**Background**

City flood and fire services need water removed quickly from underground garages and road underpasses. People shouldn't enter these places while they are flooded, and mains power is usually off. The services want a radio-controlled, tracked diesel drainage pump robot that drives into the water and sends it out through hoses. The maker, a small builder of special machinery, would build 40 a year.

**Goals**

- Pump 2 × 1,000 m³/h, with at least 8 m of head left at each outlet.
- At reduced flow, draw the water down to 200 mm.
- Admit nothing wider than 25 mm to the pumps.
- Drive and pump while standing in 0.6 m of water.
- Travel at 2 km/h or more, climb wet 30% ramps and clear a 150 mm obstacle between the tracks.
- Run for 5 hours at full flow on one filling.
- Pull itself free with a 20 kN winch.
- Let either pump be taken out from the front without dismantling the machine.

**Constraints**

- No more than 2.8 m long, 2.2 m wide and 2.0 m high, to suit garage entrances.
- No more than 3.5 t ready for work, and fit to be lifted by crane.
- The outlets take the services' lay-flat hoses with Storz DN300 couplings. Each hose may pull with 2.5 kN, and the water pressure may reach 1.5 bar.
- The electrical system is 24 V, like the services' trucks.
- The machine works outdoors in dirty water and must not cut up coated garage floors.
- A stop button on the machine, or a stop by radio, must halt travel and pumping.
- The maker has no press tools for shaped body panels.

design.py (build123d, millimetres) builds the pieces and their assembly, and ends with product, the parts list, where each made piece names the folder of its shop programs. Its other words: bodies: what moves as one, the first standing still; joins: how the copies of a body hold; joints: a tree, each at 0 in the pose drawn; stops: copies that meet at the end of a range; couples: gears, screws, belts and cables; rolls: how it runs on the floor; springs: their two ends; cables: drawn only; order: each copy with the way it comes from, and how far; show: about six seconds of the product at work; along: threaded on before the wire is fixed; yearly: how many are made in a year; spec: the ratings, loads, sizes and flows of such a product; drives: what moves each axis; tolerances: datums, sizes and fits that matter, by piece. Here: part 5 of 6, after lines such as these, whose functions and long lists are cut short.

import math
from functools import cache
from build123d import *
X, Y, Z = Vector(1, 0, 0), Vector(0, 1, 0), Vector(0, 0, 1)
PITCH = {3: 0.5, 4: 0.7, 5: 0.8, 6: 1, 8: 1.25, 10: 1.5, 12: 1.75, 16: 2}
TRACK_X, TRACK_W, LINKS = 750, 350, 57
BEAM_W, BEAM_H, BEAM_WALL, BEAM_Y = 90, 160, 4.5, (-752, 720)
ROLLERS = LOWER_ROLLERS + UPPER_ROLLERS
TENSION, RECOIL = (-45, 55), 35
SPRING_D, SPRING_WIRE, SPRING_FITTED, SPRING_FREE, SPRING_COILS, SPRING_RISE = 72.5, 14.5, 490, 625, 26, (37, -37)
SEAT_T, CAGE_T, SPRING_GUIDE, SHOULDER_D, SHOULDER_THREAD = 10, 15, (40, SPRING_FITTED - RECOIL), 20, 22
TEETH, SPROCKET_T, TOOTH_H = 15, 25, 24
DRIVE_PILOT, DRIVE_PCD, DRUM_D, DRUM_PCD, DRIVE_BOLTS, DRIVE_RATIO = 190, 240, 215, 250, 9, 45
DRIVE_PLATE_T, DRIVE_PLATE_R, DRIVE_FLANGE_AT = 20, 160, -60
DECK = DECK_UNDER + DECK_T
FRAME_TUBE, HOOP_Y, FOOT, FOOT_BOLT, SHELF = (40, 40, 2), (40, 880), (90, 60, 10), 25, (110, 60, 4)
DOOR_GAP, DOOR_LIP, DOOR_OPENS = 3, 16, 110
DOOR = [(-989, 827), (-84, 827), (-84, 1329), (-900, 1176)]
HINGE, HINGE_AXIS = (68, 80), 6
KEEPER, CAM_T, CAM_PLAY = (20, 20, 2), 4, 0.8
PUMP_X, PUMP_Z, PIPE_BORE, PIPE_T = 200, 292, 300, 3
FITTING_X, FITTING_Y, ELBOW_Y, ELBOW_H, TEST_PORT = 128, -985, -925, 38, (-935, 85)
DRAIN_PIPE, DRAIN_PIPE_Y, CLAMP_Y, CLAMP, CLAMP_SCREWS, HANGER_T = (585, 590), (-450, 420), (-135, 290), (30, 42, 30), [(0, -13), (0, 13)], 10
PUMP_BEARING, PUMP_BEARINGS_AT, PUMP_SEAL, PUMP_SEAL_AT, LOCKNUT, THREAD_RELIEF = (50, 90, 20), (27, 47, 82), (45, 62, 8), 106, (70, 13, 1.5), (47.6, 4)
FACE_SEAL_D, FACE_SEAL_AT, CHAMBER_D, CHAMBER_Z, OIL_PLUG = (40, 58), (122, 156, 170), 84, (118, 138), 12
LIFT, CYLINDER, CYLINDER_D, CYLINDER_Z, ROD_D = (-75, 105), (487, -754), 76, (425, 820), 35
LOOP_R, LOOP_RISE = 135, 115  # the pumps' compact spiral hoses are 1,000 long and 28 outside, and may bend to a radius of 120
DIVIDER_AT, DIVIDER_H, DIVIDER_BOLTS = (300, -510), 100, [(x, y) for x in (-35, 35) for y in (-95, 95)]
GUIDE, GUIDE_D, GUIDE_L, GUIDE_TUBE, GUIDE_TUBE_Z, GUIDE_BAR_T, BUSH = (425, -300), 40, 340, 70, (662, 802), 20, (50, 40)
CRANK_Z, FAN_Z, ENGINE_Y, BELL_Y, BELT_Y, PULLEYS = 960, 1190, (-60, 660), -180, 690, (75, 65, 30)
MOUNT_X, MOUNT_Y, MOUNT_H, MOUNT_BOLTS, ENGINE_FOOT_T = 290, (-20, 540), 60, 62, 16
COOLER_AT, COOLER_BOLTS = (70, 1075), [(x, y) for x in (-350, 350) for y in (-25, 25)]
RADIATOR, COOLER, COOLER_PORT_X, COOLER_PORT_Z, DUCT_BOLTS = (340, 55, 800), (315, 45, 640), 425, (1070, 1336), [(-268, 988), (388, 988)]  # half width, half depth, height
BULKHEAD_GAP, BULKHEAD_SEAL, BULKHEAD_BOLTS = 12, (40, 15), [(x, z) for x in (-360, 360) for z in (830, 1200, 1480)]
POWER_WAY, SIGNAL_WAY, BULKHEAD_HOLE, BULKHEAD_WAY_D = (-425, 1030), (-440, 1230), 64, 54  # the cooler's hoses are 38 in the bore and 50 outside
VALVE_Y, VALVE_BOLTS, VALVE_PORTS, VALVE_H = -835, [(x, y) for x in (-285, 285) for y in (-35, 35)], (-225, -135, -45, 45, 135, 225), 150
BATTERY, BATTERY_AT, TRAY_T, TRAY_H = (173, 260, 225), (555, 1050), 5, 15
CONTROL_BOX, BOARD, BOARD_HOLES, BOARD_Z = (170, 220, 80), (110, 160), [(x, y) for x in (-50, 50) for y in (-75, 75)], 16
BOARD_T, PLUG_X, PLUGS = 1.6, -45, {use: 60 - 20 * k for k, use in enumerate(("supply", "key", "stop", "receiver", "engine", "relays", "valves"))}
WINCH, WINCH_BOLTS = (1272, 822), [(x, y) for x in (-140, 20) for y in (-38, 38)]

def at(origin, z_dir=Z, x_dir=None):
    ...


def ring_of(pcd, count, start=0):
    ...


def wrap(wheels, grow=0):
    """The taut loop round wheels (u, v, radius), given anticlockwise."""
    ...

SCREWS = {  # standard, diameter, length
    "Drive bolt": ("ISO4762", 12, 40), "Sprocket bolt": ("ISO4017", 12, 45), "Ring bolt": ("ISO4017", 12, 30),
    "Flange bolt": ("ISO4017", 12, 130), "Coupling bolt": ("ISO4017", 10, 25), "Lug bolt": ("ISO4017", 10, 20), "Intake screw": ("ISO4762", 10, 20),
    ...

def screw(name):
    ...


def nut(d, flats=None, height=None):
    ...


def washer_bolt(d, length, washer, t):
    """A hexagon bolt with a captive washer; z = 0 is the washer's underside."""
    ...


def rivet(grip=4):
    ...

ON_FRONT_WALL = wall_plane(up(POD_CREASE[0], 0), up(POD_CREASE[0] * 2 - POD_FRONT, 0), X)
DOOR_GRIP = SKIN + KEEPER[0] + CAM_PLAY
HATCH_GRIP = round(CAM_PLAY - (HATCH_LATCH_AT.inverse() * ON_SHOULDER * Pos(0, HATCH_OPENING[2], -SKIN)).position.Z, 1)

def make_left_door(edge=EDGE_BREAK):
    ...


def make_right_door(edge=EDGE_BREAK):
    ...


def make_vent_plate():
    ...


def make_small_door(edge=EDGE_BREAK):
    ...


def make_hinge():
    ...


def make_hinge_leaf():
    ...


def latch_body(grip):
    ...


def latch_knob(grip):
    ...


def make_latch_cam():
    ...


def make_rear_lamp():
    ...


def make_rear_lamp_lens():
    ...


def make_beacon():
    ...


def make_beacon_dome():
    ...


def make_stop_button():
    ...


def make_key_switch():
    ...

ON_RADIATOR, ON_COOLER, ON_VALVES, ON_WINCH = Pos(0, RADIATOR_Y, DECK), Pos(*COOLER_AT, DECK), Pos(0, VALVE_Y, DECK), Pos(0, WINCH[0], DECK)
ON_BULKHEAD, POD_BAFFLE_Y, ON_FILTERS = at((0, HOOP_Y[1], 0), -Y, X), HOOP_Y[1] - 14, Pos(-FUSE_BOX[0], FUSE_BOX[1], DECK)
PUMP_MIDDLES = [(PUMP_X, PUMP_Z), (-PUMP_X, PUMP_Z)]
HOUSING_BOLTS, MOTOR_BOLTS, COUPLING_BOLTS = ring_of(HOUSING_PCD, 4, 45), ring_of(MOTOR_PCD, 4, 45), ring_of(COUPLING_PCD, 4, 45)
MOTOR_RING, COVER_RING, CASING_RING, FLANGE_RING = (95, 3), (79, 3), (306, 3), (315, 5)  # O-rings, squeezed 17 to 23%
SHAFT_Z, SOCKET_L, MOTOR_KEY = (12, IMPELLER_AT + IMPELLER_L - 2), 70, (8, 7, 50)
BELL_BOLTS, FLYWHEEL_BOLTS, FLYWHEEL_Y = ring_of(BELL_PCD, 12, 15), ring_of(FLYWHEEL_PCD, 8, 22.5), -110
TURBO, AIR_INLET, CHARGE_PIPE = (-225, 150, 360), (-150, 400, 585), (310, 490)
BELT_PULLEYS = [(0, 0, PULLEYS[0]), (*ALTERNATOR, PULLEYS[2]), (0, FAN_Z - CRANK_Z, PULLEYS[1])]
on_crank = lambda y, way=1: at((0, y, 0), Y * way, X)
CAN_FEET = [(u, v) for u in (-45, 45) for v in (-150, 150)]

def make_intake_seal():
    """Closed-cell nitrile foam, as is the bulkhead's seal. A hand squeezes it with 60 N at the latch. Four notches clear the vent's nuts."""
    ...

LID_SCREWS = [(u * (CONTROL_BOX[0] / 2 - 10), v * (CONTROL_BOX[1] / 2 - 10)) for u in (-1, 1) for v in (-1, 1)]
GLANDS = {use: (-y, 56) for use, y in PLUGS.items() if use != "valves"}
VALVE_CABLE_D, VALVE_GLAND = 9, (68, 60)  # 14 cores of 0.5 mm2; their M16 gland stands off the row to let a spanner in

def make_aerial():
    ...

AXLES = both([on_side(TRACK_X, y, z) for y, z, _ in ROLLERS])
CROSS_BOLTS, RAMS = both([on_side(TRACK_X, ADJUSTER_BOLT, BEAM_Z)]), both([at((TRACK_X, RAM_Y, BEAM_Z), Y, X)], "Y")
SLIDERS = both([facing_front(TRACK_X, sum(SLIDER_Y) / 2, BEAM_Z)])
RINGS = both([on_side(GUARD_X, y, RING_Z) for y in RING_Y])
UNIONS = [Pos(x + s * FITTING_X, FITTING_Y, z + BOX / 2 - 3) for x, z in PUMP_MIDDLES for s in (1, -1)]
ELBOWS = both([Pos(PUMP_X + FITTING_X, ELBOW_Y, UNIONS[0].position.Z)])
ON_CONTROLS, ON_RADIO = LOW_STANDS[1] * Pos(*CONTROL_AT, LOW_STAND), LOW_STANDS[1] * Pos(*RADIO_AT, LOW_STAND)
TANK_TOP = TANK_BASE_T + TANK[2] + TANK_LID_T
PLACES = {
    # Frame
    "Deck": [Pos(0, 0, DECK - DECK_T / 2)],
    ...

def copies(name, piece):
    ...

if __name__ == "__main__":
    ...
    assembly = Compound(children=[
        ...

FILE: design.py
        *copies("Rear lamp", make_rear_lamp()),  # Rear lamp
        *copies("Rear lamp lens", make_rear_lamp_lens()),  # Rear lamp lens
        *copies("Lamp bolt", screw("Lamp bolt")),  # Lamp bolt
        *copies("Beacon", make_beacon()),  # Beacon
        *copies("Beacon dome", make_beacon_dome()),  # Beacon dome
        *copies("Beacon screw", screw("Beacon screw")),  # Beacon screw
        *copies("Aerial", make_aerial()),  # Aerial
        *copies("Aerial nut", nut(16, 22, 7)),  # Aerial nut
        *copies("Stop button", make_stop_button()),  # Stop button
        *copies("Key switch", make_key_switch()),  # Key switch
        *copies("Switch nut", nut(22, 27, 6)),  # Switch nut
        *copies("Left door", make_left_door()),  # Left door
        *copies("Right door", make_right_door()),  # Right door
        *copies("Vent plate", make_vent_plate()),  # Vent plate
        *copies("Intake seal", make_intake_seal()),  # Intake seal
        *copies("Vent screw", screw("Vent screw")),  # Vent screw
        *copies("Vent nut", nut(5)),  # Vent nut
        *copies("Small door", make_small_door()),  # Small door
        *copies("Hinge", make_hinge()),  # Hinge
        *copies("Hinge leaf", make_hinge_leaf()),  # Hinge leaf
        *copies("Hinge rivet", rivet()),  # Hinge rivet
        *copies("Leaf rivet", rivet()),  # Leaf rivet
        *copies("Door latch", latch_body(DOOR_GRIP)),  # Door latch
        *copies("Door latch knob", latch_knob(DOOR_GRIP)),  # Door latch knob
        *copies("Hatch latch", latch_body(HATCH_GRIP)),  # Hatch latch
        *copies("Hatch latch knob", latch_knob(HATCH_GRIP)),  # Hatch latch knob
        *copies("Latch nut", nut(22, 27, 6)),  # Latch nut
        *copies("Latch cam", make_latch_cam()),  # Latch cam
        *copies("Cam screw", washer_bolt(5, 12, 15, 1.2)),  # Cam screw
    ])

# ---------------------------------------------------------------- the product

GREY, TURQUOISE, BLUE_GREY, BLACK, BRIGHT = "#939b9f paint", "#1fd5e3 paint", "#8c9ba9 paint", "#17181a paint", "stainless steel"
S355, SHEET, INOX, C45 = "structural steel S355", "steel DC01", "stainless steel 304", "steel C45"
SIDES, COWL_SIDES = ("left", "right"), ("Left cowl side", "Right cowl side")


def made(material, finish, *names):
    return {name: {"folder": name.lower().replace(" ", "_"), "material": material, "finish": finish} for name in names}


def bought(what, finish, kg=None, material=None, threads=None):
    return {"bought": what, "finish": finish, **({"grams": round(kg * 1000)} if kg else {}), **({"material": material} if material else {}), **({"threads": threads} if threads else {})}


def threads(points, d, z0, z1, place=Location(), male=False, pitch=None):
    return [{"male": male, "d": d, "pitch": pitch or PITCH[d], "from": list((place * Pos(u, v, z0)).position), "to": list((place * Pos(u, v, z1)).position)} for u, v in points]


def male(d, z0, z1, pitch=None):
    return threads([(0, 0)], d, z0, z1, male=True, pitch=pitch)


def female(d, z0, z1, pitch=None):
    return threads([(0, 0)], d, z0, z1, pitch=pitch)


def bearing(name, what, kg):
    return {f"{name} bearing {ring}": bought(what, "steel", share * kg) for ring, share in (("inner", 0.3), ("outer", 0.7))}


FINAL_DRIVE = "hydraulic travel drive: axial piston motor 26 cm3, 22 MPa, planetary gearbox 45:1, parking brake 110 N m"
PUMP_MOTOR = "submersible hydraulic piston motor 63 cm3, 28 MPa, 41 kW, with pilot seal, make-up valve and its case drained into the return"
ENGINE = "turbocharged, water-aftercooled diesel engine, four cylinders, 4.5 L, 129 kW at 2200 rpm, with lagged manifold, 24 V starter, 55 A alternator, speed sensor and CAN controller"
OIL_PUMP = "hydraulic pump stack: two variable piston pumps 53 cm3 and a double gear pump 19 cm3, on one suction port"
CYLINDER_UNIT = "double-acting hydraulic cylinder 63/35 x 180, 16 MPa, with load-holding valve"
WINCH_UNIT = "electric winch 4500 lb, 24 V motor 1.1 kW, planetary gearbox 166:1, load brake, 15 m of wire rope"
HEAD_LAMP, REAR_LAMP, HINGE_UNIT = "round LED work lamp 24 V 27 W with bracket", "square LED work lamp 24 V 27 W", "stainless torque hinge 80 x 68, 8 N m, with stop at 110 degrees"
LASHING_RING, FACE_SEAL, STORZ = "weld-on lifting ring 2 t", "mechanical seal 40 mm, silicon carbide faces", "anodised Storz DN300 flange coupling with its seals"
BEACON_UNIT = "LED beacon 24 V 10 W with screw-on amber dome"
CASSETTE = "cassette shaft seal 25 x 52 x 10 for mud, three NBR lips on its own hardened sleeve"
ADJUSTER = f"grease track adjuster cylinder 48 x {TENSION[1] - TENSION[0]} with check valve"
WASHER_BOLT = bought("hexagon bolt M12x30 with captive washer 44 x 4, thread lock", "zinc steel", threads=male(12, 0, -26))

PIECES = {
    **made(S355, BLACK, "Deck", "Deck rail", "Cross member", "Winch arm", "Cylinder pad", "Guide tube", "Post", "Outrigger", "Track beam", "Roller hub", "Stub", "Gusset", "Lap gusset", "Ring pad",
           "Drive spacer", "Drive plate", "Drive rib", "Fork arm", "Fork back", "Fork slider", "Spring seat", "Spring guide", "Cage plate", "Ring base", "Cradle rail", "Rail lug", "End bar",
           "Lift yoke", "Guide bar", "Apron", "Clamp hanger"),
    **made("acetal (POM)", "black plastic", "Wear pad"),
    **made("mild steel S235", BLACK, "Silencer stand", "Air cleaner stand", "Control stand", "Tank base", "Outer tank wall", "Inner tank wall", "Tank lid",
           "Fuel tank wall", "Drain boss", "Gauge pad", "Suction stub", "Battery strap", "Oil tank lid", "Tank cover", "Stand leg", "Stand foot", "Stand rib"),
    **made("mild steel S235", "oiled steel", "Tank baffle"),
    **made("mild steel S235", GREY, "Hoop bar", "Hoop post", "Hood foot", "Lamp shelf", "Top slat", "Middle slat", "Side slat", "Low slat"),
    **made("mild steel S235", TURQUOISE, "Keeper"),
    **made("mild steel S235", BLUE_GREY, "Left side plate", "Right side plate"),
    **made(SHEET, GREY, "Nose", "Bonnet", "Roof", "Cowl", "Left cowl side", "Right cowl side", "Left nose corner", "Right nose corner", "Cheek", "Front band", "Rear band", "Scoop", "Grille frame", "Grille cheek", "Rear grille"),
    **made(SHEET, TURQUOISE, *(f"{side} {piece}" for side in ("Left", "Right") for piece in ("rim", "flank", "shoulder", "hatch", "door")), "Small door", "Pod baffle"),
    **made(SHEET, BLACK, "Grille mesh", "Bulkhead", "Cooler duct"),
    **made(INOX, BRIGHT, "Intake frame", "Intake cover", "Intake strainer", "Strainer rib", "Spider", "Bearing housing", "Impeller", "Casing flange", "Pump casing", "Tail cone", "Guide vane",
           "Outlet pipe", "End plate", "Pipe saddle", "Vent plate", "Latch cam", "Bearing spacer", "Thrust ring", "Idler collar", "Seal cover", "Wear ring", "Heat shield"),
    "Pump shaft": {**made("stainless steel 316", BRIGHT, "Pump shaft")["Pump shaft"], "threads": male(PUMP_BEARING[0], SHAFT_Z[0], PUMP_BEARINGS_AT[0] - THREAD_RELIEF[1], LOCKNUT[2])},
    **made("rubber NBR", "black rubber", "Apron gasket", "Cover gasket"),
    **made("foam", "black rubber", "Intake seal", "Bulkhead seal"),
    **made("aluminium 6061-T6", "aluminium 6061-T6", "Badge"),
    **made(INOX, "#7a5f30 paint", "Tailpipe"),
    **made("ductile iron", BLACK, "Roller wheel", "Idler"),
    **made(C45, "zinc steel", "Roller axle", "Idler shaft", "Idler sleeve"),
    **made(C45, BLACK, "Sprocket"),
    **made(C45, "chrome", "Guide rod"),
    **made("spring steel", BLACK, "Recoil spring"),
    **made("FR4", "green", "Controller board"),
    **{name: {"bought": f"{standard} M{d}x{length}" + " with thread lock" * (d > 4), "finish": BRIGHT if standard == "ISO7380" or name in ("Motor screw", "Housing screw", "Flange bolt", "Coupling bolt", "Intake screw") else "zinc steel"}
       for name, (standard, d, length) in SCREWS.items()},
    **bearing("Roller", "cylindrical roller bearing NJ 205, 25 x 52 x 15", 0.14),
    **bearing("Idler", "double-row ball bearing 4207-2RS, 35 x 72 x 23", 0.4),
    **bearing("Thrust", "angular contact ball bearing 7210, 50 x 90 x 20", 0.47),
    **bearing("Radial", "ball bearing 6210, 50 x 90 x 20", 0.46),
    "Roller seal": bought(CASSETTE, "black rubber", material="rubber NBR"), "Roller collar": bought(CASSETTE, BRIGHT, 0.05),
    "Idler seal": bought("shaft seal 45 x 72 x 8 NBR", "black rubber", material="rubber NBR"),
    "Pump lip seal": bought("shaft seal {} x {} x {} FKM".format(*PUMP_SEAL), "black rubber", material="rubber FKM"),
    "Seal seat": bought(FACE_SEAL, "dark grey", 0.06), "Seal head": bought(FACE_SEAL, BRIGHT, 0.2),
    "Wheel bolt": WASHER_BOLT, "Idler bolt": WASHER_BOLT,
    "Grease bolt": bought("hollow hexagon bolt M12x30 with grease nipple and captive washer 44 x 4, thread lock", "zinc steel", threads=male(12, 0, -26)),
    "Impeller bolt": bought("stainless hexagon bolt M12x30 with captive washer 44 x 4, thread lock", BRIGHT, threads=male(12, 0, -26)),
    "Cam screw": bought("stainless hexagon bolt M5x12 with captive washer, thread lock", BRIGHT, threads=male(5, 0, -10.8)),
    **{name: bought(f"shoulder screw ISO 7379 {SHOULDER_D} x {length}, M16, with thread lock", "zinc steel", threads=male(16, -length, -length - SHOULDER_THREAD))
       for name, length in (("Stop bolt", RECOIL + CAGE_T), ("Beam bolt", BEAM_W))},
    "Beam nut": {"bought": "ISO4032 M16"}, "Clevis nut": {"bought": "ISO4032 M16"}, "Vent nut": {"bought": "ISO4032 M5"},
    **{name: bought("serrated panel nut M22x1.5", "zinc steel", threads=female(22, 0, 6, 1.5)) for name in ("Latch nut", "Switch nut")},
    "Clinch nut": {"bought": "CLINCH M6"}, "Stand nut": {"bought": "CLINCH M6"}, "Cable gland": {"bought": "GLAND M12"}, "Valve cable gland": {"bought": "GLAND M16"},
    **{name: bought("RIVET 5x4", BRIGHT) for name in ("Hinge rivet", "Leaf rivet")},
    "Locknut": bought("self-locking bearing nut M50x1.5", "steel", threads=female(PUMP_BEARING[0], 0, LOCKNUT[1], LOCKNUT[2])),
    "Oil plug": bought("stainless socket plug M12x12 with thread lock and sealant", BRIGHT, threads=male(OIL_PLUG, 0, -OIL_PLUG)),
    **{name: bought(f"ORING {bore}x{cord}", "black rubber", material="rubber NBR") for name, (bore, cord) in (("Cover O-ring", COVER_RING), ("Casing O-ring", CASING_RING))},
    "Drain elbow": bought("hydraulic bulkhead elbow M16x1.5 with bonded seal", BRIGHT, 0.15, threads=male(16, 0, -20, 1.5)),
    "Blanking plug": bought("stainless flanged plug M16x1.5 with bonded seal", BRIGHT, threads=male(16, 0, -14, 1.5)),
    **{name: bought("serrated bulkhead nut M16x1.5", BRIGHT, threads=female(16, 0, 7, 1.5)) for name in ("Elbow nut", "Plug nut", "Aerial nut")},
    "Pipe clamp": bought("pipe clamp DIN 3015 for a 15 mm tube", "#2f8a62 plastic", material="PP"),
    "Impeller key": bought("parallel key DIN 6885 A 10 x 8 x 63", BRIGHT),
    "Guide bush": bought("bronze bush 40 x 50 x 40", "bronze", material="phosphor bronze"),
    "Rubber track": bought(f"rubber track belt 350 x 90 x {LINKS} with steel cords and cores", "#39393a rubber", 135, "rubber NR"),
    "Track adjuster": bought(ADJUSTER, BLACK, 4), "Adjuster ram": bought(ADJUSTER, "chrome", 2, threads=male(16, 0, 1 - CAGE_T)),
    "Travel motor": bought(FINAL_DRIVE, BLACK, 27, threads=threads(ring_of(DRIVE_PCD, DRIVE_BOLTS), 12, DRIVE_FLANGE_AT, DRIVE_FLANGE_AT + 20)),
    "Drive rotor": bought(FINAL_DRIVE, "steel", 4),
    "Drive hub": bought(FINAL_DRIVE, "#26272a paint", 24, threads=threads(ring_of(DRUM_PCD, DRIVE_BOLTS), 12, -SPROCKET_T / 2, -SPROCKET_T / 2 - 22)),
    "Ring clip": bought(LASHING_RING, BLACK, 0.3, "mild steel S235"), "Lifting ring": bought(LASHING_RING, "#d8261c paint", 0.5),
    "Bulkhead union": bought("hydraulic bulkhead union M30x2 with bonded seal", BRIGHT, 0.4, threads=male(30, 0, -30, 2)),
    "Union nut": bought("bulkhead nut M30x2", BRIGHT, threads=female(30, 0, 12, 2)),
    "Pump motor": bought(PUMP_MOTOR, BLACK, 14), "Pump motor shaft": bought(PUMP_MOTOR, "steel", 4),
    "Storz coupling": bought(STORZ, "aluminium", 7.5, "aluminium 6061-T6", threads(COUPLING_BOLTS, 10, 0, 20)),
    **{name: bought(what, "black rubber", material="rubber NBR") for name, what in (("Storz gasket", STORZ), ("Flange O-ring", STORZ), ("Motor O-ring", PUMP_MOTOR))},
    "Lift cylinder": bought(CYLINDER_UNIT, "#f26a12 paint", 9), "Rear lift cylinder": bought(CYLINDER_UNIT, BLACK, 9), "Lift rod": bought(CYLINDER_UNIT, "chrome", 3.5),
    "Cylinder bolt": bought("hexagon bolt M12x45 with captive washer 36 x 5, thread lock", "zinc steel", threads=male(12, 0, -40)),
    "Guide bolt": bought("hexagon bolt M16x55 with captive washer 40 x 5, thread lock", "zinc steel", threads=male(16, 0, -50)),
    "Engine mount": bought("rubber engine mount M12, 250 kg", BLACK, 1, threads=female(12, MOUNT_H, MOUNT_H - 25)),
    "Engine": bought(ENGINE, "#2b2d30 paint", 345, threads=threads(BELL_BOLTS, 10, 0, 25, on_crank(BELL_Y))),
    "Crankshaft": bought(ENGINE, "steel", 70, threads=threads(FLYWHEEL_BOLTS, 10, 0, 25, on_crank(FLYWHEEL_Y))),
    "Cooling fan": bought(ENGINE, "black plastic", 4), "Alternator rotor": bought(ENGINE, "steel", 3),
    "Fan belt": bought(f"elastic ribbed fan belt 5PK {round(wrap(BELT_PULLEYS).length, -1):.0f}", "black rubber", material="rubber EPDM"),
    "Flexible coupling": bought("flexible flywheel coupling SAE 11.5, 1000 N m, with clamping hub for the SAE C spline", "#b3261e plastic", 6),
    "Oil pump": bought(OIL_PUMP, "#2b2d30 paint", 88), "Oil pump shaft": bought(OIL_PUMP, "steel", 9),
    "Radiator": bought("aluminium radiator with shroud and flange", BLACK, 42, threads=threads(BULKHEAD_BOLTS, 8, 0, -10, ON_RADIATOR.inverse() * ON_BULKHEAD)),
    "Oil cooler": bought("aluminium bar-and-plate oil cooler, 40 kW at 2 m3/s of air", BLACK, 28),
    "Header tank": bought("coolant header tank 3 L with pressure cap", "white plastic", 0.8, "PP"),
    "Oil filler": bought("remote engine oil filler neck with dipstick", "zinc steel", 0.6),
    "Filter head": bought("remote filter head on a foot, with spin-on oil and fuel filter", "#b9bcc0 paint", 4),
    "Bulkhead grommet": bought(f"rubber grommet for a {BULKHEAD_HOLE} mm hole", "black rubber", material="rubber NBR"),
    "Valve bank": bought("sectional solenoid valve bank, six sections, 24 V, 31.5 MPa, with pressure and temperature sensors", "zinc steel", 42),
    "Flow divider": bought("three-way gear flow divider on a manifold, with port reliefs at 7 MPa up and 1 MPa down", "zinc steel", 8),
    "Hose grommet": bought("rubber grommet for a 90 mm hole", "black rubber", material="rubber NBR"),
    "Cable grommet": bought("rubber grommet for a 12 mm hole and a 6 mm cable", "black rubber", material="rubber EPDM"),
    "Silencer": bought("exhaust silencer 220 x 560, double-walled and lagged", BRIGHT, 17, threads=threads(CAN_FEET, 8, 0, 10)),
    "Air cleaner": bought("cyclone air cleaner 220 x 380", "black plastic", 5, threads=threads(CAN_FEET, 8, 0, 10)),
    "Exhaust clamp": bought("exhaust butt-joint band clamp 70 x 50", BRIGHT),
    "Sight gauge": bought("oil level sight gauge 127", BLACK, 0.2), "Gauge glass": bought("oil level sight gauge 127", "#d9d3a0 plastic", 0.02),
    "Gauge bolt": bought("banjo bolt M10x22 with sealing washers", "zinc steel", threads=male(10, -10, -22)),
    "Drain plug": bought("drain plug M12x12 with sealing washer", "zinc steel", threads=male(12, 0, -12)),
    "Filler cap": bought("tank filler with breather, strainer and gasket", "zinc steel", 0.3),
    "Return filter": bought("tank-top return filter 300 L/min with gasket", "aluminium", 4.5),
    "Drain header": bought("tank-top leak oil manifold, five ports, with dip tube and gasket", "aluminium", 0.7), "Fuel sender": bought("fuel level sender with pickup, return and gasket", "aluminium", 0.6),
    "Battery tray": bought("moulded rubber battery tray for a 260 x 173 case", "black rubber", material="rubber EPDM"),
    "Battery": bought("lead-acid starter battery 12 V 80 Ah", "black plastic", 20),
    "Terminal fuse": bought("battery terminal clamp with 300 A fuse and cover", "red plastic", 0.2),
    "Control box": bought("die-cast enclosure 220 x 170 x 80, IP67, with vent", "#b9bcc0 paint", 1.3, "aluminium A380",
                          threads(LID_SCREWS, 4, CONTROL_BOX[2], CONTROL_BOX[2] - 14) + threads(BOARD_HOLES, 3, BOARD_Z, BOARD_Z - 9)
                          + threads(GLANDS.values(), 12, CONTROL_BOX[0] / 2, CONTROL_BOX[0] / 2 - 4, at((0, 0, 0), -X, -Y), pitch=1.5)
                          + threads([VALVE_GLAND], 16, CONTROL_BOX[0] / 2, CONTROL_BOX[0] / 2 - 4, at((0, 0, 0), -X, -Y), pitch=1.5)),
    "Control lid": bought("enclosure lid 220 x 170 with gasket", "#b9bcc0 paint", 0.4, "aluminium A380"),
    "Fuse box": bought("power distribution box 24 V, IP67: 250 A isolator, fuses, lamp relays and winch contactor", "black plastic", 2),
    "Radio receiver": bought("radio remote receiver 24 V with CAN, stop relay and socket for an outside antenna", "yellow plastic", 0.6),
    "Aerial": bought("low-profile roof antenna 433 MHz, IP67, with coaxial lead", "black plastic", 0.2, threads=male(16, 0, -16, 1.5)),
    "Winch": bought(WINCH_UNIT, BLACK, 9, threads=threads(WINCH_BOLTS, 10, 0, 22)), "Winch drum": bought(WINCH_UNIT, "#d5d8da", 4),
    "Lamp foot": bought(HEAD_LAMP, BRIGHT, 0.1, threads=female(8, 0, 10)), "Head lamp": bought(HEAD_LAMP, BLACK, 0.45), "Head lamp lens": bought(HEAD_LAMP, "#eef0f2 plastic", 0.05),
    "Rear lamp": bought(REAR_LAMP, BLACK, 0.5, threads=threads([(0, 0)], 8, 0, 16, at((0, -70, -32), Y))), "Rear lamp lens": bought(REAR_LAMP, "#eef0f2 plastic", 0.05),
    "Beacon": bought(BEACON_UNIT, BLACK, 0.3, threads=male(96, 36, 42, 2)),
    "Beacon dome": bought(BEACON_UNIT, "#f58a0a plastic", 0.1, "PC", female(96, 36, 42, 2)),
    "Stop button": bought("emergency stop button, two contacts, 24 V 10 A", "red plastic", 0.08, threads=male(22, 0, -16, 1.5)),
    "Key switch": bought("key switch 24 V 10 A", BLACK, 0.1, threads=male(22, 0, -16, 1.5)),
    "Hinge": bought(HINGE_UNIT, BRIGHT), "Hinge leaf": bought(HINGE_UNIT, BRIGHT),
    **{f"{kind} latch": bought(f"quarter-turn wing latch with lock, grip {grip:.0f}", BLACK, 0.04, threads=male(22, 0, 1 - grip, 1.5)) for kind, grip in (("Door", DOOR_GRIP), ("Hatch", HATCH_GRIP))},
    **{f"{kind} latch knob": bought(f"quarter-turn wing latch with lock, grip {grip:.0f}", BLACK, 0.06, threads=female(5, 0.5 - grip - CAM_T, 10 - grip)) for kind, grip in (("Door", DOOR_GRIP), ("Hatch", HATCH_GRIP))},
}


def named(name, *numbers):
    """Copies of a piece by number; all of them if none is given."""
    return [f"{name}-{n}" for n in numbers or range(1, len(PLACES[name]) + 1)]


def share(k, of, *names):
    """The k-th of so many equal shares of each piece's copies: a side, a pump, a roller."""
    return [copy for name in names for copy in named(name)[k * len(PLACES[name]) // of:(k + 1) * len(PLACES[name]) // of]]


def place_of(copy):
    name, _, number = copy.rpartition("-")
    return PLACES[name][int(number) - 1]


def way_of(copy, own=Z):
    return [round(v, 6) for v in Plane(place_of(copy)).from_local_coords(own) - place_of(copy).position]


def joined(kind, name, other):
    """Each copy of a piece to the copy of the other that its share belongs to."""
    return [[copy, host, kind] for k, host in enumerate(named(other)) for copy in share(k, len(PLACES[other]), name)]


def to(kind, host, *others):
    return [[copy, host, kind] for copy in others]


def hinge(name, copy, on="frame", own=Z, offset=(0, 0, 0), **more):
    return {"name": name, "type": "hinge", "on": on, "moves": name, "at": list((place_of(copy) * Pos(*offset)).position), "axis": way_of(copy, own), **more}


BODIES, JOINTS, COUPLES, STOPS, SPRINGS, DRIVEN = {"frame": ["Deck-1"]}, [], [], [], [], []
BODIES["pump lift"] = share(0, 1, "Intake frame", "Intake cover", "Intake strainer", "Strainer rib", "Spider", "Bulkhead union", "Union nut", "Bearing housing", "Thrust bearing outer",
                            "Radial bearing outer", "Bearing spacer", "Thrust ring", "Pump lip seal", "Seal seat", "Pump motor", "Motor screw", "Housing screw", "Casing flange",
                            "Pump casing", "Tail cone", "Guide vane", "Outlet pipe", "End plate", "Flange bolt", "Storz coupling", "Storz gasket", "Coupling bolt", "Cradle rail",
                            "End bar", "Lift yoke", "Pipe saddle", "Motor O-ring", "Flange O-ring", "Guide bar", "Apron", "Apron screw", "End plate screw", "Guide rod", "Guide bolt", "Lift rod", "Clevis bolt", "Clevis nut",
                            "Apron gasket", "Intake screw", "Drain elbow", "Elbow nut", "Blanking plug", "Plug nut", "Seal cover", "Cover O-ring", "Oil plug", "Wear ring", "Casing O-ring", "Rail lug", "Lug bolt")
JOINTS.append({"name": "pump lift", "type": "slide", "on": "frame", "moves": "pump lift", "at": [0, GUIDE[1], sum(GUIDE_TUBE_Z) / 2], "axis": [0, 0, 1], "range": list(LIFT)})
STOPS += [{"joint": "pump lift", "at": end, "between": ["Lift rod-1", "Lift cylinder-1"]} for end in LIFT]
# A flow divider keeps three cylinders in step. Their annuli of 21.5 cm2 lift with 38 kN at 6 MPa, and with 45 kN at its reliefs' 7 MPa;
DRIVEN.append({"joint": "pump lift", "by": ["Lift cylinder-1", "Lift rod-1"], "rated": 38000, "peak": 45000, "speed": 40, "brake": True})

for k, side in enumerate(SIDES):
    n, track, ram, fork, impeller = k + 1, f"{side} track", f"{side} tensioner", f"{side} recoil", f"{side} impeller"
    by_belt = lambda joint, wheel: {"follows": joint, "drive": track, "between": [wheel, f"Sprocket-{n}"], "belt": f"Rubber track-{n}"}
    BODIES[track], BODIES[f"{side} travel rotor"] = share(k, 2, "Sprocket", "Drive hub", "Sprocket bolt"), share(k, 2, "Drive rotor")
    JOINTS += [{**hinge(track, f"Sprocket-{n}"), "axis": [1, 0, 0]}, {**hinge(f"{side} travel rotor", f"Drive rotor-{n}"), "axis": [1, 0, 0]}]
    COUPLES.append({"follows": f"{side} travel rotor", "drive": track, "ratio": -DRIVE_RATIO, "between": [f"Drive rotor-{n}", f"Drive hub-{n}"], "unit": True})
    # 26 cm3 at 22 MPa through 45:1 gives 3,480 N m at 85%; 37 L/min, leakage included, turn the sprocket at 30 rpm, which is 2.4 km/h.
    DRIVEN.append({"joint": track, "by": [f"Travel motor-{n}", f"Drive rotor-{n}"], "rated": 3000, "peak": 3480, "speed": 180, "brake": True})

    BODIES[ram] = share(k, 2, "Adjuster ram", "Cage plate")
    JOINTS.append({"name": ram, "type": "slide", "on": "frame", "moves": ram, "at": list(RAMS[k].position), "axis": [0, 1, 0], "range": list(TENSION), "holds_by": share(k, 2, "Track adjuster", "Adjuster ram")})
    STOPS += [{"joint": ram, "at": end, "between": share(k, 2, "Adjuster ram", "Track adjuster")} for end in TENSION]
    BODIES[fork] = share(k, 2, "Fork slider", "Wear pad", "Stop bolt", "Fork arm", "Fork back", "Spring seat", "Spring guide", "Idler shaft", "Idler sleeve", "Idler bearing inner", "Idler collar", "Idler bolt")
    JOINTS.append({"name": fork, "type": "slide", "on": ram, "moves": fork, "at": list(SLIDERS[k].position), "axis": [0, 1, 0], "range": [0, RECOIL]})
    STOPS += [{"joint": fork, "at": end, "between": [f"{name}-{2 * n}", f"Cage plate-{n}"]} for end, name in ((0, "Stop bolt"), (RECOIL, "Spring guide"))]
    SPRINGS += [{"copy": copy, "from": [fork, list(place_of(copy).position)], "to": [ram, list(place_of(copy).position + Y * SPRING_FITTED)]} for copy in share(k, 2, "Recoil spring")]
    BODIES[f"{side} idler"] = share(k, 2, "Idler", "Idler bearing outer", "Idler seal")
    JOINTS.append({**hinge(f"{side} idler", f"Idler-{n}", fork), "axis": [1, 0, 0]})
    COUPLES.append(by_belt(f"{side} idler", f"Idler-{n}"))
    for r in range(len(ROLLERS)):
        roller, i = f"{side} roller {r + 1}", k * len(ROLLERS) + r
        BODIES[roller] = share(i, len(AXLES), "Roller axle", "Roller collar", "Roller wheel", "Roller bearing inner", "Wheel bolt", "Grease bolt")
        JOINTS.append({**hinge(roller, f"Roller axle-{i + 1}"), "axis": [1, 0, 0]})
        COUPLES.append(by_belt(roller, f"Roller wheel-{2 * i + 1 + i % 2}"))  # both wheels of an axle run on the belt

    BODIES[impeller] = share(k, 2, "Pump shaft", "Impeller", "Impeller key", "Impeller bolt", "Thrust bearing inner", "Radial bearing inner", "Locknut", "Seal head", "Pump motor shaft")
    JOINTS.append(hinge(impeller, f"Impeller-{n}", "pump lift", -Z))
    # 63 cm3 at 28 MPa gives 250 N m at 90%, and 280 at the reliefs' 31.5 MPa; 100 L/min turns it at 1,500 rpm.
    DRIVEN.append({"joint": impeller, "by": [f"Pump motor-{n}", f"Pump motor shaft-{n}"], "rated": 250, "peak": 280, "speed": 9000, "brake": False})

    leaves = (("door", [f"{side.title()} door-1", *share(0, 1, "Vent plate", "Vent screw", "Vent nut", "Intake seal") * (k == 0)], "Door", 2 * k + 1, 2 * k + 1),
              ("small door", [f"Small door-{n}"], "Door", 2 * k + 2, 2 * k + 2), ("hatch", [f"{side.title()} hatch-1"], "Hatch", n, 4 + n))
    for j, (what, skin, kind, latch, cam) in enumerate(leaves):
        door, first = f"{side} {what}", 6 * k + 2 * j + 1
        BODIES[door] = [*skin, *share(3 * k + j, 6, "Hinge leaf", "Leaf rivet"), f"{kind} latch-{latch}", f"Latch nut-{cam}"]
        BODIES[f"{door} latch"] = [f"{kind} latch knob-{latch}", f"Latch cam-{cam}", f"Cam screw-{cam}"]
        JOINTS.append(hinge(door, f"Hinge-{first}", own=Y, offset=(0, 0, HINGE_AXIS), range=[0, DOOR_OPENS], after={f"{door} latch": 90}, holds_by=[f"Hinge-{first}", f"Hinge leaf-{first}"]))
        JOINTS.append(hinge(f"{door} latch", f"{kind} latch-{latch}", door, range=[0, 90], holds_by=[f"{kind} latch-{latch}", f"{kind} latch knob-{latch}"]))

BODIES["crankshaft"], BODIES["fan"], BODIES["winch"] = share(0, 1, "Crankshaft", "Flexible coupling", "Flywheel bolt", "Oil pump shaft"), ["Cooling fan-1"], ["Winch drum-1"]
JOINTS += [hinge("crankshaft", "Crankshaft-1", own=Y), hinge("fan", "Cooling fan-1"), hinge("winch", "Winch drum-1")]
BODIES["alternator"] = ["Alternator rotor-1"]
JOINTS.append(hinge("alternator", "Alternator rotor-1"))
COUPLES += [{"follows": name, "drive": "crankshaft", "between": [*BODIES[name], "Crankshaft-1"], "belt": "Fan belt-1"} for name in ("fan", "alternator")]
# At full flow the impellers' 240 N m ask 26.6 MPa, and valves and hoses 1.5 more: 104 kW at the piston pumps. Gear pump 2, fan 4 and alternator 2.5
# make 113 kW, which is 87% of the engine's 129. Of that, 31 kW go into the oil.
DRIVEN += [{"joint": "crankshaft", "by": ["Engine-1", "Crankshaft-1"], "rated": 560, "peak": 680, "speed": 13200, "brake": False},
           {"joint": "winch", "by": ["Winch-1", "Winch drum-1"], "rated": 400, "peak": 600, "speed": 80, "brake": True}]

WALLS = share(0, 1, "Outer tank wall", "Inner tank wall"), named("Fuel tank wall")  # 163 L each: at 28 L/h the fuel lasts over 5.5 hours of full flow
LIDS = "Oil tank lid-1", "Tank lid-1"
# Steel is MAG welded, stainless and the hood's seams TIG welded.
JOINS = [
    *to("weld", "Deck-1", *share(0, 1, "Deck rail", "Cross member", "Winch arm", "Cylinder pad", "Guide tube")),
    *[[member, rail, "weld"] for member in named("Cross member") for rail in named("Deck rail")], *to("weld", "Cross member-5", *named("Winch arm")),
    *([f"Cylinder pad-{n}", host, "weld"] for n, host in enumerate([*named("Deck rail"), "Cross member-4"], 1)),
    *joined("weld", "Post", "Deck rail"), *joined("weld", "Outrigger", "Post"), *joined("weld", "Outrigger", "Track beam"),
    *[join for name in ("Roller hub", "Stub", "Gusset", "Lap gusset", "Drive spacer") for join in joined("weld", name, "Track beam")],
    *([f"Gusset-{n}", tube, "weld"] for n, tube in enumerate(("Stub-1", "Outrigger-2", "Stub-3", "Outrigger-4"), 1)),
    *([f"Lap gusset-{n}", tube, "weld"] for n, tube in enumerate(("Stub-2", "Outrigger-1", "Stub-4", "Outrigger-3"), 1)),
    *joined("weld", "Ring pad", "Stub"), *joined("weld", "Drive plate", "Drive spacer"), ["Drive plate-1", "Outrigger-2", "weld"], ["Drive plate-2", "Outrigger-4", "weld"],
    *joined("weld", "Fork arm", "Fork back"), *joined("weld", "Fork back", "Fork slider"), *joined("weld", "Spring seat", "Fork slider"), *joined("weld", "Spring guide", "Spring seat"),
    *joined("weld", "Drive rib", "Drive plate"), *to("weld", "Outrigger-2", *named("Drive rib", 1, 2)), *to("weld", "Outrigger-4", *named("Drive rib", 3, 4)),
    *joined("weld", "Ring clip", "Ring base"), *joined("weld", "Clamp hanger", "Deck rail"), *joined("press", "Wear pad", "Fork slider"), *joined("press", "Roller bearing inner", "Roller axle"),
    *joined("press", "Roller bearing outer", "Roller hub"), *joined("press", "Roller seal", "Roller hub"), *joined("press", "Idler bearing outer", "Idler"), *joined("press", "Idler seal", "Idler"),
    *joined("press", "Guide bush", "Guide tube"), *joined("press", "Pump lip seal", "Bearing housing"), *joined("press", "Seal seat", "Seal cover"),
    *[join for name in ("Thrust bearing inner", "Radial bearing inner", "Seal head") for join in joined("press", name, "Pump shaft")],
    *[join for name in ("Intake cover", "Intake strainer") for other in ("Intake frame", "Spider") for join in joined("weld", name, other)], *joined("weld", "Intake cover", "Intake strainer"),
    *joined("weld", "Strainer rib", "Intake strainer"), *joined("weld", "Strainer rib", "Intake cover"),
    *joined("weld", "Guide vane", "Tail cone"), *joined("weld", "Guide vane", "Pump casing"), *joined("weld", "Casing flange", "Pump casing"), *joined("weld", "Outlet pipe", "Pump casing"),
    *joined("weld", "Outlet pipe", "End plate"), *joined("weld", "Outlet pipe", "Pipe saddle"), *[[bar, rail, "weld"] for bar in share(0, 1, "Lift yoke", "Guide bar") for rail in named("Cradle rail")],
    *joined("weld", "Rail lug", "Cradle rail"),
    *[join for k, walls in enumerate(WALLS) for wall in walls for join in to("weld", wall, LIDS[k], *share(k, 2, "Tank base", "Tank baffle"))], *([*walls, "weld"] for walls in WALLS),
    *([boss, wall, "weld"] for boss, wall in zip(named("Drain boss"), WALLS[0] + WALLS[1])), *joined("weld", "Gauge pad", "Outer tank wall"), *joined("weld", "Suction stub", "Inner tank wall"),
    *joined("weld", "Stand leg", "Stand foot"), *joined("weld", "Stand leg", "Silencer stand"),
    *to("weld", "Air cleaner stand-1", *named("Stand rib", 1, 2)), *to("weld", "Control stand-1", *named("Stand rib", 3, 4)),
    ["Bulkhead seal-1", "Bulkhead-1", "glue"], ["Intake seal-1", "Left door-1", "glue"], *joined("weld", "Grille cheek", "Grille frame"),
    *to("clamp", "Exhaust clamp-1", "Tailpipe-1", "Silencer-1"), ["Terminal fuse-1", "Battery-1", "clamp"], *to("press", "Control stand-1", *named("Stand nut")),
    ["Nose-1", "Bonnet-1", "weld"], *to("weld", "Roof-1", "Bonnet-1", "Cowl-1", *share(0, 1, "Hoop bar", "Rear band", *COWL_SIDES, "Lamp shelf")), *to("weld", "Cowl-1", *share(0, 1, *COWL_SIDES)),
    *[[f"Hoop post-{n}", f"Hoop bar-{2 - n % 2}", "weld"] for n in (1, 2, 3, 4)], *[[f"Hoop post-{a}", f"Hood foot-{b}", "weld"] for a, b in ((1, 1), (2, 2), (3, 4), (4, 5))],
    *[join for n, side in ((1, "Left"), (2, "Right")) for join in (
        *to("weld", f"Pod baffle-{n}", f"Hoop post-{2 * n}", f"{side} flank-1"), [f"Cheek-{n}", "Bonnet-1", "weld"], *to("weld", f"{side} nose corner-1", "Nose-1", "Bonnet-1", f"Cheek-{n}"),
        *to("weld", f"Front band-{n}", f"{side} nose corner-1", f"Cheek-{n}", f"Rear band-{n}", f"{side} rim-1", f"Hood foot-{3 * n}"),
        *to("weld", f"{side} rim-1", f"Rear band-{n}", f"{side} flank-1", f"{side} shoulder-1"), *to("weld", f"{side} flank-1", f"{side} shoulder-1", *share(n - 1, 2, "Keeper")))],
    *to("weld", "Rear grille-1", *share(0, 1, "Top slat", "Middle slat", "Side slat", "Low slat")), ["Badge-1", "Grille mesh-1", "glue"], *joined("glue", "Battery tray", "Deck"),
    *to("press", "Nose-1", *named("Clinch nut")[:4]), *to("press", "Bonnet-1", *named("Clinch nut")[4:10]),
    *to("press", "Roof-1", *named("Clinch nut")[10:-3]), *to("press", "Cowl-1", *named("Clinch nut")[-3:]),
]


def put(names, way, travel):
    return [{"put": list(names), "from": list(way), "travel": travel}]


def fit(names, travel, own=Z):
    """Steps that bring copies in along an axis of their own, those that come the same way together."""
    ways = {}
    for copy in named(names) if isinstance(names, str) else names:
        ways.setdefault(tuple(way_of(copy, own)), []).append(copy)
    return [step for way, group in ways.items() for step in put(group, way, travel)]


def reach(names, travel, then, *last):
    """Steps for copies that lie deep: each is drawn off along its own axis, then by the move that its position gives, and by any last one."""
    paths = {}
    for copy in named(names) if isinstance(names, str) else names:
        paths.setdefault((tuple(travel * v for v in way_of(copy)), tuple(then(place_of(copy).position))), []).append(copy)
    return [{"put": some, "path": [list(move) for move in (*path, *last)]} for path, some in paths.items()]


def off_axis(position):
    return Z * math.copysign(350, position.Z - PUMP_Z)


def unit(names, travel, own=Z, pick=None):
    """The parts of each bought unit go in together."""
    return [step for k, first in enumerate(named(names[0])) if pick is None or k in pick for step in put([named(name)[k] for name in names], way_of(first, own), travel)]


def one_by_one(names, way, travel):
    return [step for copy in names for step in put([copy], way, travel)]


def group(name, first, *steps):
    return [{"group": name, "steps": [{"put": [first]}, *(step for some in steps for step in some)]}]


def screws(name, names=None):
    return fit(names or name, SCREWS[name][2] + 5)


def side_frame(k):
    s, out = lambda *names: share(k, 2, *names), X * (1 - 2 * k)
    return [*group(f"beam {k}", *s("Track beam"), put(s("Roller hub")[:-2], -Z, 80), put(s("Roller hub")[-2:], Z, 80), put(s("Stub"), out, 50), put(s("Ring pad"), out, 50),
                   put(s("Drive spacer"), -out, 50), put(s("Drive plate"), -out, 50), put(s("Outrigger"), -out, 50), put(s("Drive rib"), -out, 130),
                   put(s("Gusset", "Lap gusset"), -Z, 130)), *put([f"@beam {k}"], out, 500)]


def tensioner(k):
    s, n = lambda *names: share(k, 2, *names), k + 1
    wheel = group(f"idler {k}", f"Idler-{n}", fit(s("Idler sleeve"), 120), unit(["Idler bearing inner", "Idler bearing outer"], 40, pick=(2 * k, 2 * k + 1)), fit(s("Idler seal"), 20), fit(s("Idler collar"), 20))
    fork = group(f"fork {k}", f"Fork slider-{n}", put(s("Fork back"), -Y, 50), put(s("Spring seat"), Y, 50), put(s("Spring guide"), Y, 50), put(s("Fork arm"), -Y, 50),
                 wheel, put([f"@idler {k}"], -Y, 250), fit(s("Idler shaft"), 160), fit(s("Idler bolt"), 35), fit(s("Wear pad"), 15),
                 put(s("Recoil spring"), Y, 500), put(s("Cage plate"), Y, 50), fit(s("Stop bolt"), 80), put(s("Track adjuster", "Adjuster ram"), Y, 40))
    return [*fork, *put([f"@fork {k}"], -Y, 1250), *fit(s("Beam bolt"), BEAM_W + 30)]


def pump(k):
    s, n = lambda *names: share(k, 2, *names), k + 1
    rotor = group(f"shaft {k}", f"Pump shaft-{n}", unit(["Radial bearing inner", "Radial bearing outer"], 190, pick=[k]), put(s("Bearing spacer"), -Y, 90),
                  unit(["Thrust bearing inner", "Thrust bearing outer"], 60, -Z, [2 * k + 1]), unit(["Thrust bearing inner", "Thrust bearing outer"], 40, -Z, [2 * k]), put(s("Locknut"), -Y, 20))
    cartridge = group(f"cartridge {k}", f"Bearing housing-{n}", put(s("Pump lip seal"), -Y, 130), rotor, put([f"@shaft {k}"], -Y, 280), put(s("Thrust ring"), -Y, 30),
                      put(s("Pump motor", "Pump motor shaft", "Motor O-ring"), -Y, 90), screws("Motor screw", s("Motor screw")), put(s("Seal seat", "Seal head"), Y, 160),
                      group(f"cover {k}", *s("Seal cover"), put(s("Cover O-ring"), -Y, 10)), put([f"@cover {k}"], Y, 150), fit(s("Oil plug"), 20))
    return group(f"pump {k}", f"Spider-{n}", put(s("Intake cover"), -Y, 50), put(s("Intake strainer"), -Y, 50), put(s("Strainer rib"), -Y, 400), put(s("Intake frame"), -Y, 50), fit(s("Bulkhead union"), 40),
                 [{"put": [copy], "path": [[0, 0, -120], [-u * FITTING_X, 0, 0], [0, -150, 0]]} for copy, u in zip(s("Union nut"), (1, -1))],
                 fit(s("Drain elbow", "Blanking plug"), 30), reach(s("Elbow nut", "Plug nut"), 70, lambda p: X * (PUMP_MIDDLES[k][0] - p.X), -Y * 200),
                 cartridge, put([f"@cartridge {k}"], -Y, 620), screws("Housing screw", s("Housing screw")), fit(s("Impeller key"), 20, X), put(s("Impeller"), Y, 100), fit(s("Impeller bolt"), 35),
                 group(f"wear ring {k}", *s("Wear ring"), fit(s("Casing O-ring"), 10)), put([f"@wear ring {k}"], Y, 120))


def outlet(k):
    s = lambda *names: share(k, 2, *names)
    vanes = group(f"vanes {k}", *s("Tail cone"), fit(s("Guide vane"), 40, X))
    return group(f"outlet {k}", *s("Pump casing"), vanes, put([f"@vanes {k}"], Y, 200), put(s("Casing flange"), -Y, 50), put(s("Outlet pipe"), Y, 50))


def tank(k):
    s = lambda *names: share(k, 2, *names)
    oil_side = [] if k else [fit("Gauge pad", 30), fit("Suction stub", 30), unit(["Sight gauge", "Gauge glass"], 30), fit("Gauge bolt", 30)]
    return [*group(f"tank {k}", *s("Tank base"), put(WALLS[k][:1], Z, 50), fit(WALLS[k][1:], 50, X), put(s("Tank baffle"), Z, 750), put([LIDS[k]], Z, 50), fit(s("Drain boss"), 30),
                   *oil_side, fit(s("Drain plug"), 20), put(s("Filler cap"), Z, 100)), *put([f"@tank {k}"], Z, 950)]


def hinge_pair(k):
    return [*unit(["Hinge", "Hinge leaf"], 20, pick=(2 * k, 2 * k + 1)), *fit(share(k, 6, "Hinge rivet", "Leaf rivet"), 15)]


def latch_cams(*numbers):
    return [*fit(named("Latch nut", *numbers), 40), *fit(named("Latch cam", *numbers), 10, -Z), *fit(named("Cam screw", *numbers), 15)]


def hood_side(k):
    n, side, out = k + 1, SIDES[k].title(), X * (1 - 2 * k)
    return [*one_by_one([f"Rear band-{n}", f"Front band-{n}", f"{side} nose corner-1"], out, 60), *put([f"Cheek-{n}"], out + Z, 60), *put([f"Hood foot-{3 * n}"], -Z, 200),
            *one_by_one([f"{side} rim-1", f"Pod baffle-{n}", f"{side} flank-1"], out, 300), *put([f"{side} shoulder-1"], out + Z, 100)]


PUMP_UNIT = group("pump unit", "End plate-1", outlet(0), put(["@outlet 0"], -Y, 50), outlet(1), put(["@outlet 1"], -Y, 50), put(["Pipe saddle-1"], -Z, 200),
                  pump(0), put(["@pump 0"], -Y, 150), pump(1), put(["@pump 1"], -Y, 150), reach("Flange bolt", 140, off_axis),
                  group("cradle", "Lift yoke-1", put(named("Cradle rail"), -Z, 100), put(["Guide bar-1"], Z, 100), fit("Rail lug", 30, -Z),
                        put(["End bar-1"], -Y, 50), put(["End bar-2"], Y, 50), screws("Lug bolt"),
                        put(named("Guide rod"), Z, 50), fit("Guide bolt", 55)),
                  put(["@cradle"], Z, 350), screws("End plate screw"), put(named("Apron gasket"), -Y, 20), put(["Apron-1"], -Y, 50), screws("Apron screw"), screws("Intake screw"),
                  unit(["Storz coupling", "Storz gasket", "Flange O-ring"], 50), reach("Coupling bolt", 40, off_axis))
HOOD = group("hood", "Roof-1", put(named("Hoop bar"), -Z, 50), put(named("Hoop post"), -Z, 50), put(named("Hood foot", 1, 2, 4, 5), -Z, 50), one_by_one(["Bonnet-1", "Nose-1"], -Y, 50), hood_side(0), hood_side(1),
             group("cowl", "Cowl-1", fit(named("Clinch nut")[-3:], 6)), put(["@cowl"], Z, 50), put(share(0, 1, *COWL_SIDES), Z, 50), put(named("Lamp shelf"), -Y, 30), fit("Keeper", 20, Y), fit(named("Clinch nut")[:-3], 6),
             fit("Grille mesh", 40), group("front grille", "Grille frame-1", put(named("Grille cheek"), way_of("Grille frame-1", -Z), 20)), put(["@front grille"], way_of("Grille frame-1"), 40),
             fit("Badge", 20), fit("Scoop", 50),
             group("grille", "Rear grille-1", put(share(0, 1, "Top slat", "Middle slat", "Side slat", "Low slat"), -Y, 30)), put(["@grille"], Y, 50), screws("Cover screw"),
             fit("Cable grommet", 8), unit(["Lamp foot", "Head lamp", "Head lamp lens"], 30), unit(["Rear lamp", "Rear lamp lens"], 70, -Z), screws("Lamp bolt"),
             fit("Beacon", 30), screws("Beacon screw"), fit("Beacon dome", 70), fit("Aerial", 30), fit("Aerial nut", 20), fit(share(0, 1, "Stop button", "Key switch"), 50), fit("Switch nut", 50),
             fit(share(0, 1, "Right door", "Small door"), 40), put(share(0, 1, "Left hatch", "Right hatch"), Z, 80), *map(hinge_pair, range(1, 6)),
             unit(["Door latch", "Door latch knob"], 40, pick=(1, 2, 3)), unit(["Hatch latch", "Hatch latch knob"], 45), latch_cams(2, 3, 4, 5, 6))
# The left door goes on after the hood, to meet the air cleaner squarely: its cam is hooked behind the keeper, and it is swung in.
LEFT_DOOR = [*group("left door", "Left door-1", fit("Vent plate", 20), screws("Vent screw"), fit("Vent nut", 10), fit("Intake seal", 20, -Z), unit(["Door latch", "Door latch knob"], 40, pick=[0]), latch_cams(1)),
             {"put": ["@left door"], "turn": {"at": list((ON_FRONT_WALL * Pos(*DOOR[0])).position), "axis": way_of("Door latch-1", Y), "angle": 3},
              "path": [way_of("Hinge-1", Vector(60, 0, 4)), way_of("Hinge-1", Z * 120)]}, *hinge_pair(0)]
ORDER = [
    {"put": ["Deck-1"]}, *put(named("Deck rail"), -Z, 80), *put(named("Cross member"), -Z, 80), *put(share(0, 1, "Winch arm", "Cylinder pad"), -Z, 80), *put(named("Guide tube"), Z, 80),
    *put(share(0, 1, "Post", "Clamp hanger"), -Z, 80), *side_frame(0), *side_frame(1), *fit("Guide bush", 60), *tensioner(0), *tensioner(1), *fit("Beam nut", 25),
    *fit("Roller axle", 200), *unit(["Roller bearing inner", "Roller bearing outer"], 60), *unit(["Roller seal", "Roller collar"], 45), *reach("Roller wheel", 56.5, lambda p: Z * -600),
    *reach(share(0, 1, "Wheel bolt", "Grease bolt"), 35, lambda p: Z * -600),
    *unit(["Travel motor", "Drive rotor", "Drive hub"], 200), *reach("Drive bolt", 260, lambda p: Z * -500), *fit("Sprocket", 190), *screws("Sprocket bolt"),
    *unit(["Lift cylinder", "Lift rod"], 520), *put(["Rear lift cylinder-1", "Lift rod-3"], Z, 520), *fit("Cylinder bolt", 45), *fit("Pipe clamp", 30), *screws("Clamp screw"),
    *fit("Engine mount", 30), *screws("Mount bolt"), *put(["Engine-1", "Crankshaft-1", "Cooling fan-1", "Alternator rotor-1"], Z, 300), *screws("Engine bolt"),
    {"put": ["Fan belt-1"], "in_place": "wound"},  # stretched over its pulleys
    *fit("Flexible coupling", 90), *screws("Flywheel bolt"), *unit(["Oil pump", "Oil pump shaft"], 80), *screws("Bell bolt"),
    *put(["Radiator-1"], Y, 120), *fit("Oil cooler", 100), *screws("Cooler bolt"), *fit("Cooler duct", 820),
    *group("bulkhead", "Bulkhead-1", fit("Bulkhead seal", 20, -Z), fit("Bulkhead grommet", 10)), *put(["@bulkhead"], Z, 850), *screws("Bulkhead bolt"),
    *fit("Valve bank", 300), *fit("Flow divider", 300), *fit("Hose grommet", 20), *screws("Valve bolt"),
    *group("stand", "Control stand-1", fit(named("Stand rib", 3, 4), 200, X), fit("Stand nut", 6)), *put(["@stand"], Z, 100),
    *group("left stand", "Air cleaner stand-1", fit(named("Stand rib", 1, 2), 200, X)), *put(["@left stand"], Z, 100),
    *group("tall stand", "Stand foot-1", fit("Stand leg", 30), fit("Silencer stand", 30)), *put(["@tall stand"], Z, 600), *screws("Stand bolt"),
    *fit("Heat shield", 100), *fit(share(0, 1, "Silencer", "Air cleaner"), 250), *screws("Canister bolt"), *screws("Silencer bolt"),
    *fit("Exhaust clamp", 40), *tank(0), *tank(1), *screws("Tank bolt"),
    *fit(share(0, 1, "Return filter", "Drain header", "Fuel sender", "Header tank", "Oil filler", "Cover gasket"), 700), *fit("Tank cover", 30), *screws("Port bolt"), *screws("Filter bolt"),
    *fit("Battery tray", 40), *fit("Battery", 260), *fit("Battery strap", 260), *screws("Strap bolt"), *fit("Terminal fuse", 30),
    *group("controls", "Control box-1", fit("Controller board", 80), screws("Board screw"), fit("Cable gland", 15), fit("Valve cable gland", 15), fit("Control lid", 20), screws("Lid screw")), *put(["@controls"], Z, 100),
    *fit(share(0, 1, "Radio receiver", "Fuse box", "Filter head"), 100), *screws("Box bolt"),
    *HOOD, *put(["@hood"], Z, 1000), *reach("Hood bolt", 160, lambda p: X * math.copysign(500, p.X)), *LEFT_DOOR,
    *fit("Tailpipe", 160), *put(["Winch-1", "Winch drum-1"], Y, 160), *screws("Winch bolt"),
    *PUMP_UNIT, *put(["@pump unit"], -Z, 850), *screws("Clevis bolt"), *fit("Clevis nut", 25),
    *({"put": [belt], "in_place": "wound"} for belt in named("Rubber track")), *fit(share(0, 1, "Left side plate", "Right side plate"), 60),
    *(step for n in range(1, len(RINGS) + 1) for step in (*group(f"ring {n}", f"Ring base-{n}", unit(["Ring clip", "Lifting ring"], 30, pick=[n - 1])), *put([f"@ring {n}"], way_of(f"Ring base-{n}"), 30))),
    *screws("Ring bolt"),
]


def line(d, *corners, body="frame", last=None, moving=1, finish="black rubber"):
    """A hose or cable along straight runs, each corner bent at 3.2 diameters. last: the body that its far end is on, with so many moving points."""
    points = [Vector(p) for p in corners]
    ways = [(b - a).normalized() for a, b in zip(points, points[1:])]
    through = [(points[0], ways[0])]
    for corner, before, after in zip(points[1:], ways, ways[1:]):
        lead = 3.2 * d * math.tan(math.radians(before.get_angle(after) / 2))
        through += [(corner - before * lead, before), (corner + after * lead, after)]
    through.append((points[-1], ways[-1]))
    return {"d": d, "finish": finish, "through": [[last if last and k >= len(through) - moving else body, list(p), list(way)] for k, (p, way) in enumerate(through)]}


def handed_line(s, d, *corners, **more):
    return line(d, *((s * x, y, z) for x, y, z in corners), **more)


def pump_hose(s, port_y, union_x):
    """From the valve bank to the pump unit, in an upright loop that overhangs its union and rolls with the lift."""
    port, union = Vector(s * VALVE_PORTS[-2], port_y, PORT_Z), Vector(s * union_x, FITTING_Y, UNION_TOP)
    foot, way = port + Z * LOOP_RISE, Vector(union.X - port.X, union.Y - port.Y).normalized()
    loop = [(port, Z), (foot, Z), (foot + (way + Z) * LOOP_R, way), (foot + way * 2 * LOOP_R, -Z)]
    return {"d": 20, "finish": "black rubber", "through": [*(["frame", list(p), list(w)] for p, w in loop), ["pump lift", list(union), list(-Z)]]}


def from_plug(use, *corners):
    """A cable from its plug on the controller, out through its gland."""
    d, (u, v) = (6, GLANDS[use]) if use in GLANDS else (VALVE_CABLE_D, VALVE_GLAND)
    plug, gland = ((ON_CONTROLS * Pos(PLUG_X, y, z)).position for y, z in ((PLUGS[use], BOARD_Z + BOARD_T + 10), (-u, v)))
    return line(d, plug, gland, gland + X * (122 - PLUGS[use] / 2), *corners)


def crossing(way, dx, dz):
    """Rearward through a grommet of the bulkhead."""
    return [(way[0] + dx, HOOP_Y[1] + dy, way[1] + dz) for dy in (-70, 70)]


def on_pipe(y):
    return DRAIN_PIPE[0], y, DRAIN_PIPE[1]


PORT_Z, FUSE_TOP, POLE_Z = DECK + VALVE_H + 18, DECK + 130, DECK + BATTERY[2]
DIVIDER_TOP, CYLINDER_PORT, PORT_LEVEL = DECK + DIVIDER_H, DECK + 85, DECK + TANK_TOP + 28
UNION_TOP, UNION_FOOT = UNIONS[0].position.Z + 105, UNIONS[0].position.Z - 30
ELBOW_Z, DRAIN_TOP, AIR_LEVEL = ELBOWS[0].position.Z, DECK + TANK_TOP + 50, (AIR_INLET[1], CRANK_Z + AIR_INLET[2])
# Supply: two 12 V 80 Ah batteries in series give 24 V through the 300 A terminal fuse to the isolator in the fuse box; the 55 A alternator feeds in at the starter, 10 mm2. From there:
#   starter, 250 A, 35 mm2; winch motor, 100 A through its contactor, 16 mm2; lamps, 7 A, and beacon, 0.5 A, through relays;
#   key switch, both contacts of the stop button and the receiver's stop relay in series, 10 A, feed the coils and the engine's fuel valve.
# On the board: 5 V 0.2 A for the microcontroller and the CAN transceiver; twelve high-side switches drive the coils of the valve bank, 0.75 A each
#   (forward and back for each track, up and down, one for each pump), and the four relays. Each coil returns to earth, so a chafed wire can't start it.
#   A master switch ahead of the twelve opens if an output that is off stays live. The travel brakes set when their oil is cut.
#   Oil pressure and temperature come in through the valve loom; receiver and engine hang on the CAN bus, which also starts the engine.
#   The fuel sender's two cores go to the engine's controller, which puts the level on the bus.
# Hoses are drawn near their bore and without their fittings and clips, two-core cables as one, and without the plugs at which the hood lifts off
CABLES = [
    # Both impellers turn the same way: the left section's rear port and the right one's front port feed the motors' right-hand ports.
    # Pressure hoses wear burst sleeves; bent steel pipes go on from the unions to the motors.
    *(hose for s in (1, -1) for hose in (
        pump_hose(s, -860, PUMP_X + FITTING_X),
        pump_hose(s, -810, PUMP_X - FITTING_X),
        *(handed_line(s, 20, (PUMP_X + u * FITTING_X, FITTING_Y, UNION_FOOT), (PUMP_X + u * FITTING_X, FITTING_Y, PUMP_Z), (PUMP_X + u * 48, -922, PUMP_Z), body="pump lift", finish="zinc steel") for u in (1, -1)),
        handed_line(s, 18, (225, -860, PORT_Z), (225, -860, 990), (340, -835, 990), (340, 725, 990), (352, 725, 615), (545, 925, 520), (545, 925, 360)),
        handed_line(s, 18, (225, -810, PORT_Z), (225, -810, 960), (340, -790, 960), (340, 600, 960), (372, 758, 960), (372, 758, 625), (545, 981, 560), (545, 981, 360)),
        handed_line(s, 14, (82, -685, CRANK_Z), (215, -685, CRANK_Z), (225, -720, 845), (225, -780, 845)))),
    # Lift: valve to flow divider, and from there to the left, right and rear cylinder
    *(hose for x, port, valve, z in ((280, 12, -810, 0), (320, -12, -860, 22)) for hose in (
        line(12, (45, valve, PORT_Z), (45, valve, 1125 + z), (x, -495, 1125 + z), (x, -495, DIVIDER_TOP)),
        line(12, (x, -570, DIVIDER_TOP), (x, -570, 905 - z), (CYLINDER[0] - port, -688, 905 - z), (CYLINDER[0] - port, -688, CYLINDER_PORT)),
        line(12, (x, -535, DIVIDER_TOP), (x, -535, 1060 + z), (200, -760, 1060 + z), (port - CYLINDER[0], -760, 1060 + z), (port - CYLINDER[0], -688, 960), (port - CYLINDER[0], -688, CYLINDER_PORT)),
        line(12, (x, -455, DIVIDER_TOP), (x, -455, 1030), (300 + z, -200, 1030), (300 + z, 730 + z, 1030), (300 + z, 730 + z, 852 + z), (port, 791, 852 + z), (port, 791, CYLINDER_PORT)))),
    # Suction, 280 L/min at 1.5 m/s; the piston pumps' lines; return through cooler and filter at 4 m/s; case drains
    line(64, (430, 370, 865), (225, 370, 865), (225, 110, 865), (265, 0, 865), (265, -230, 865), (120, -375, CRANK_Z)),
    line(22, (-120, -375, CRANK_Z), (-200, -375, CRANK_Z), (-170, -620, 845), (-135, -700, 845), (-135, -780, 845)),
    line(22, (112, -575, CRANK_Z), (190, -575, CRANK_Z), (190, -650, 880), (135, -710, 845), (135, -780, 845)),
    line(38, (268, -835, 810), (395, -835, 810), (388, -690, 1070), (372, -500, 1070), (372, 300, 1070), (COOLER_PORT_X, 600, COOLER_PORT_Z[0]), (COOLER_PORT_X, COOLER_AT[1] - 12, COOLER_PORT_Z[0])),
    line(38, (COOLER_PORT_X, COOLER_AT[1] - 12, COOLER_PORT_Z[1]), (COOLER_PORT_X, 800, COOLER_PORT_Z[1]), (400, 600, 1462), (635, 600, 1462)),
    # Every case drains by a line of its own to the manifold on the oil tank, past cooler and filter
    line(10, (545, 953, 345), (545, 953, 540), (392, 728, 620), (392, 728, 900), (362, 745, 1020), (362, 745, 1540), (548, 745, 1540), (548, 745, DRAIN_TOP)),
    line(10, (-545, 953, 345), (-545, 953, 540), (-392, 728, 620), (-392, 728, 1590), (572, 752, 1590), (572, 752, DRAIN_TOP)),
    line(12, (0, -315, CRANK_Z + 145), (0, -315, 1160), (90, -315, 1220), (90, -315, 1420), (450, 0, 1560), (560, 560, 1560), (560, 718, 1560), (560, 718, DRAIN_TOP)),
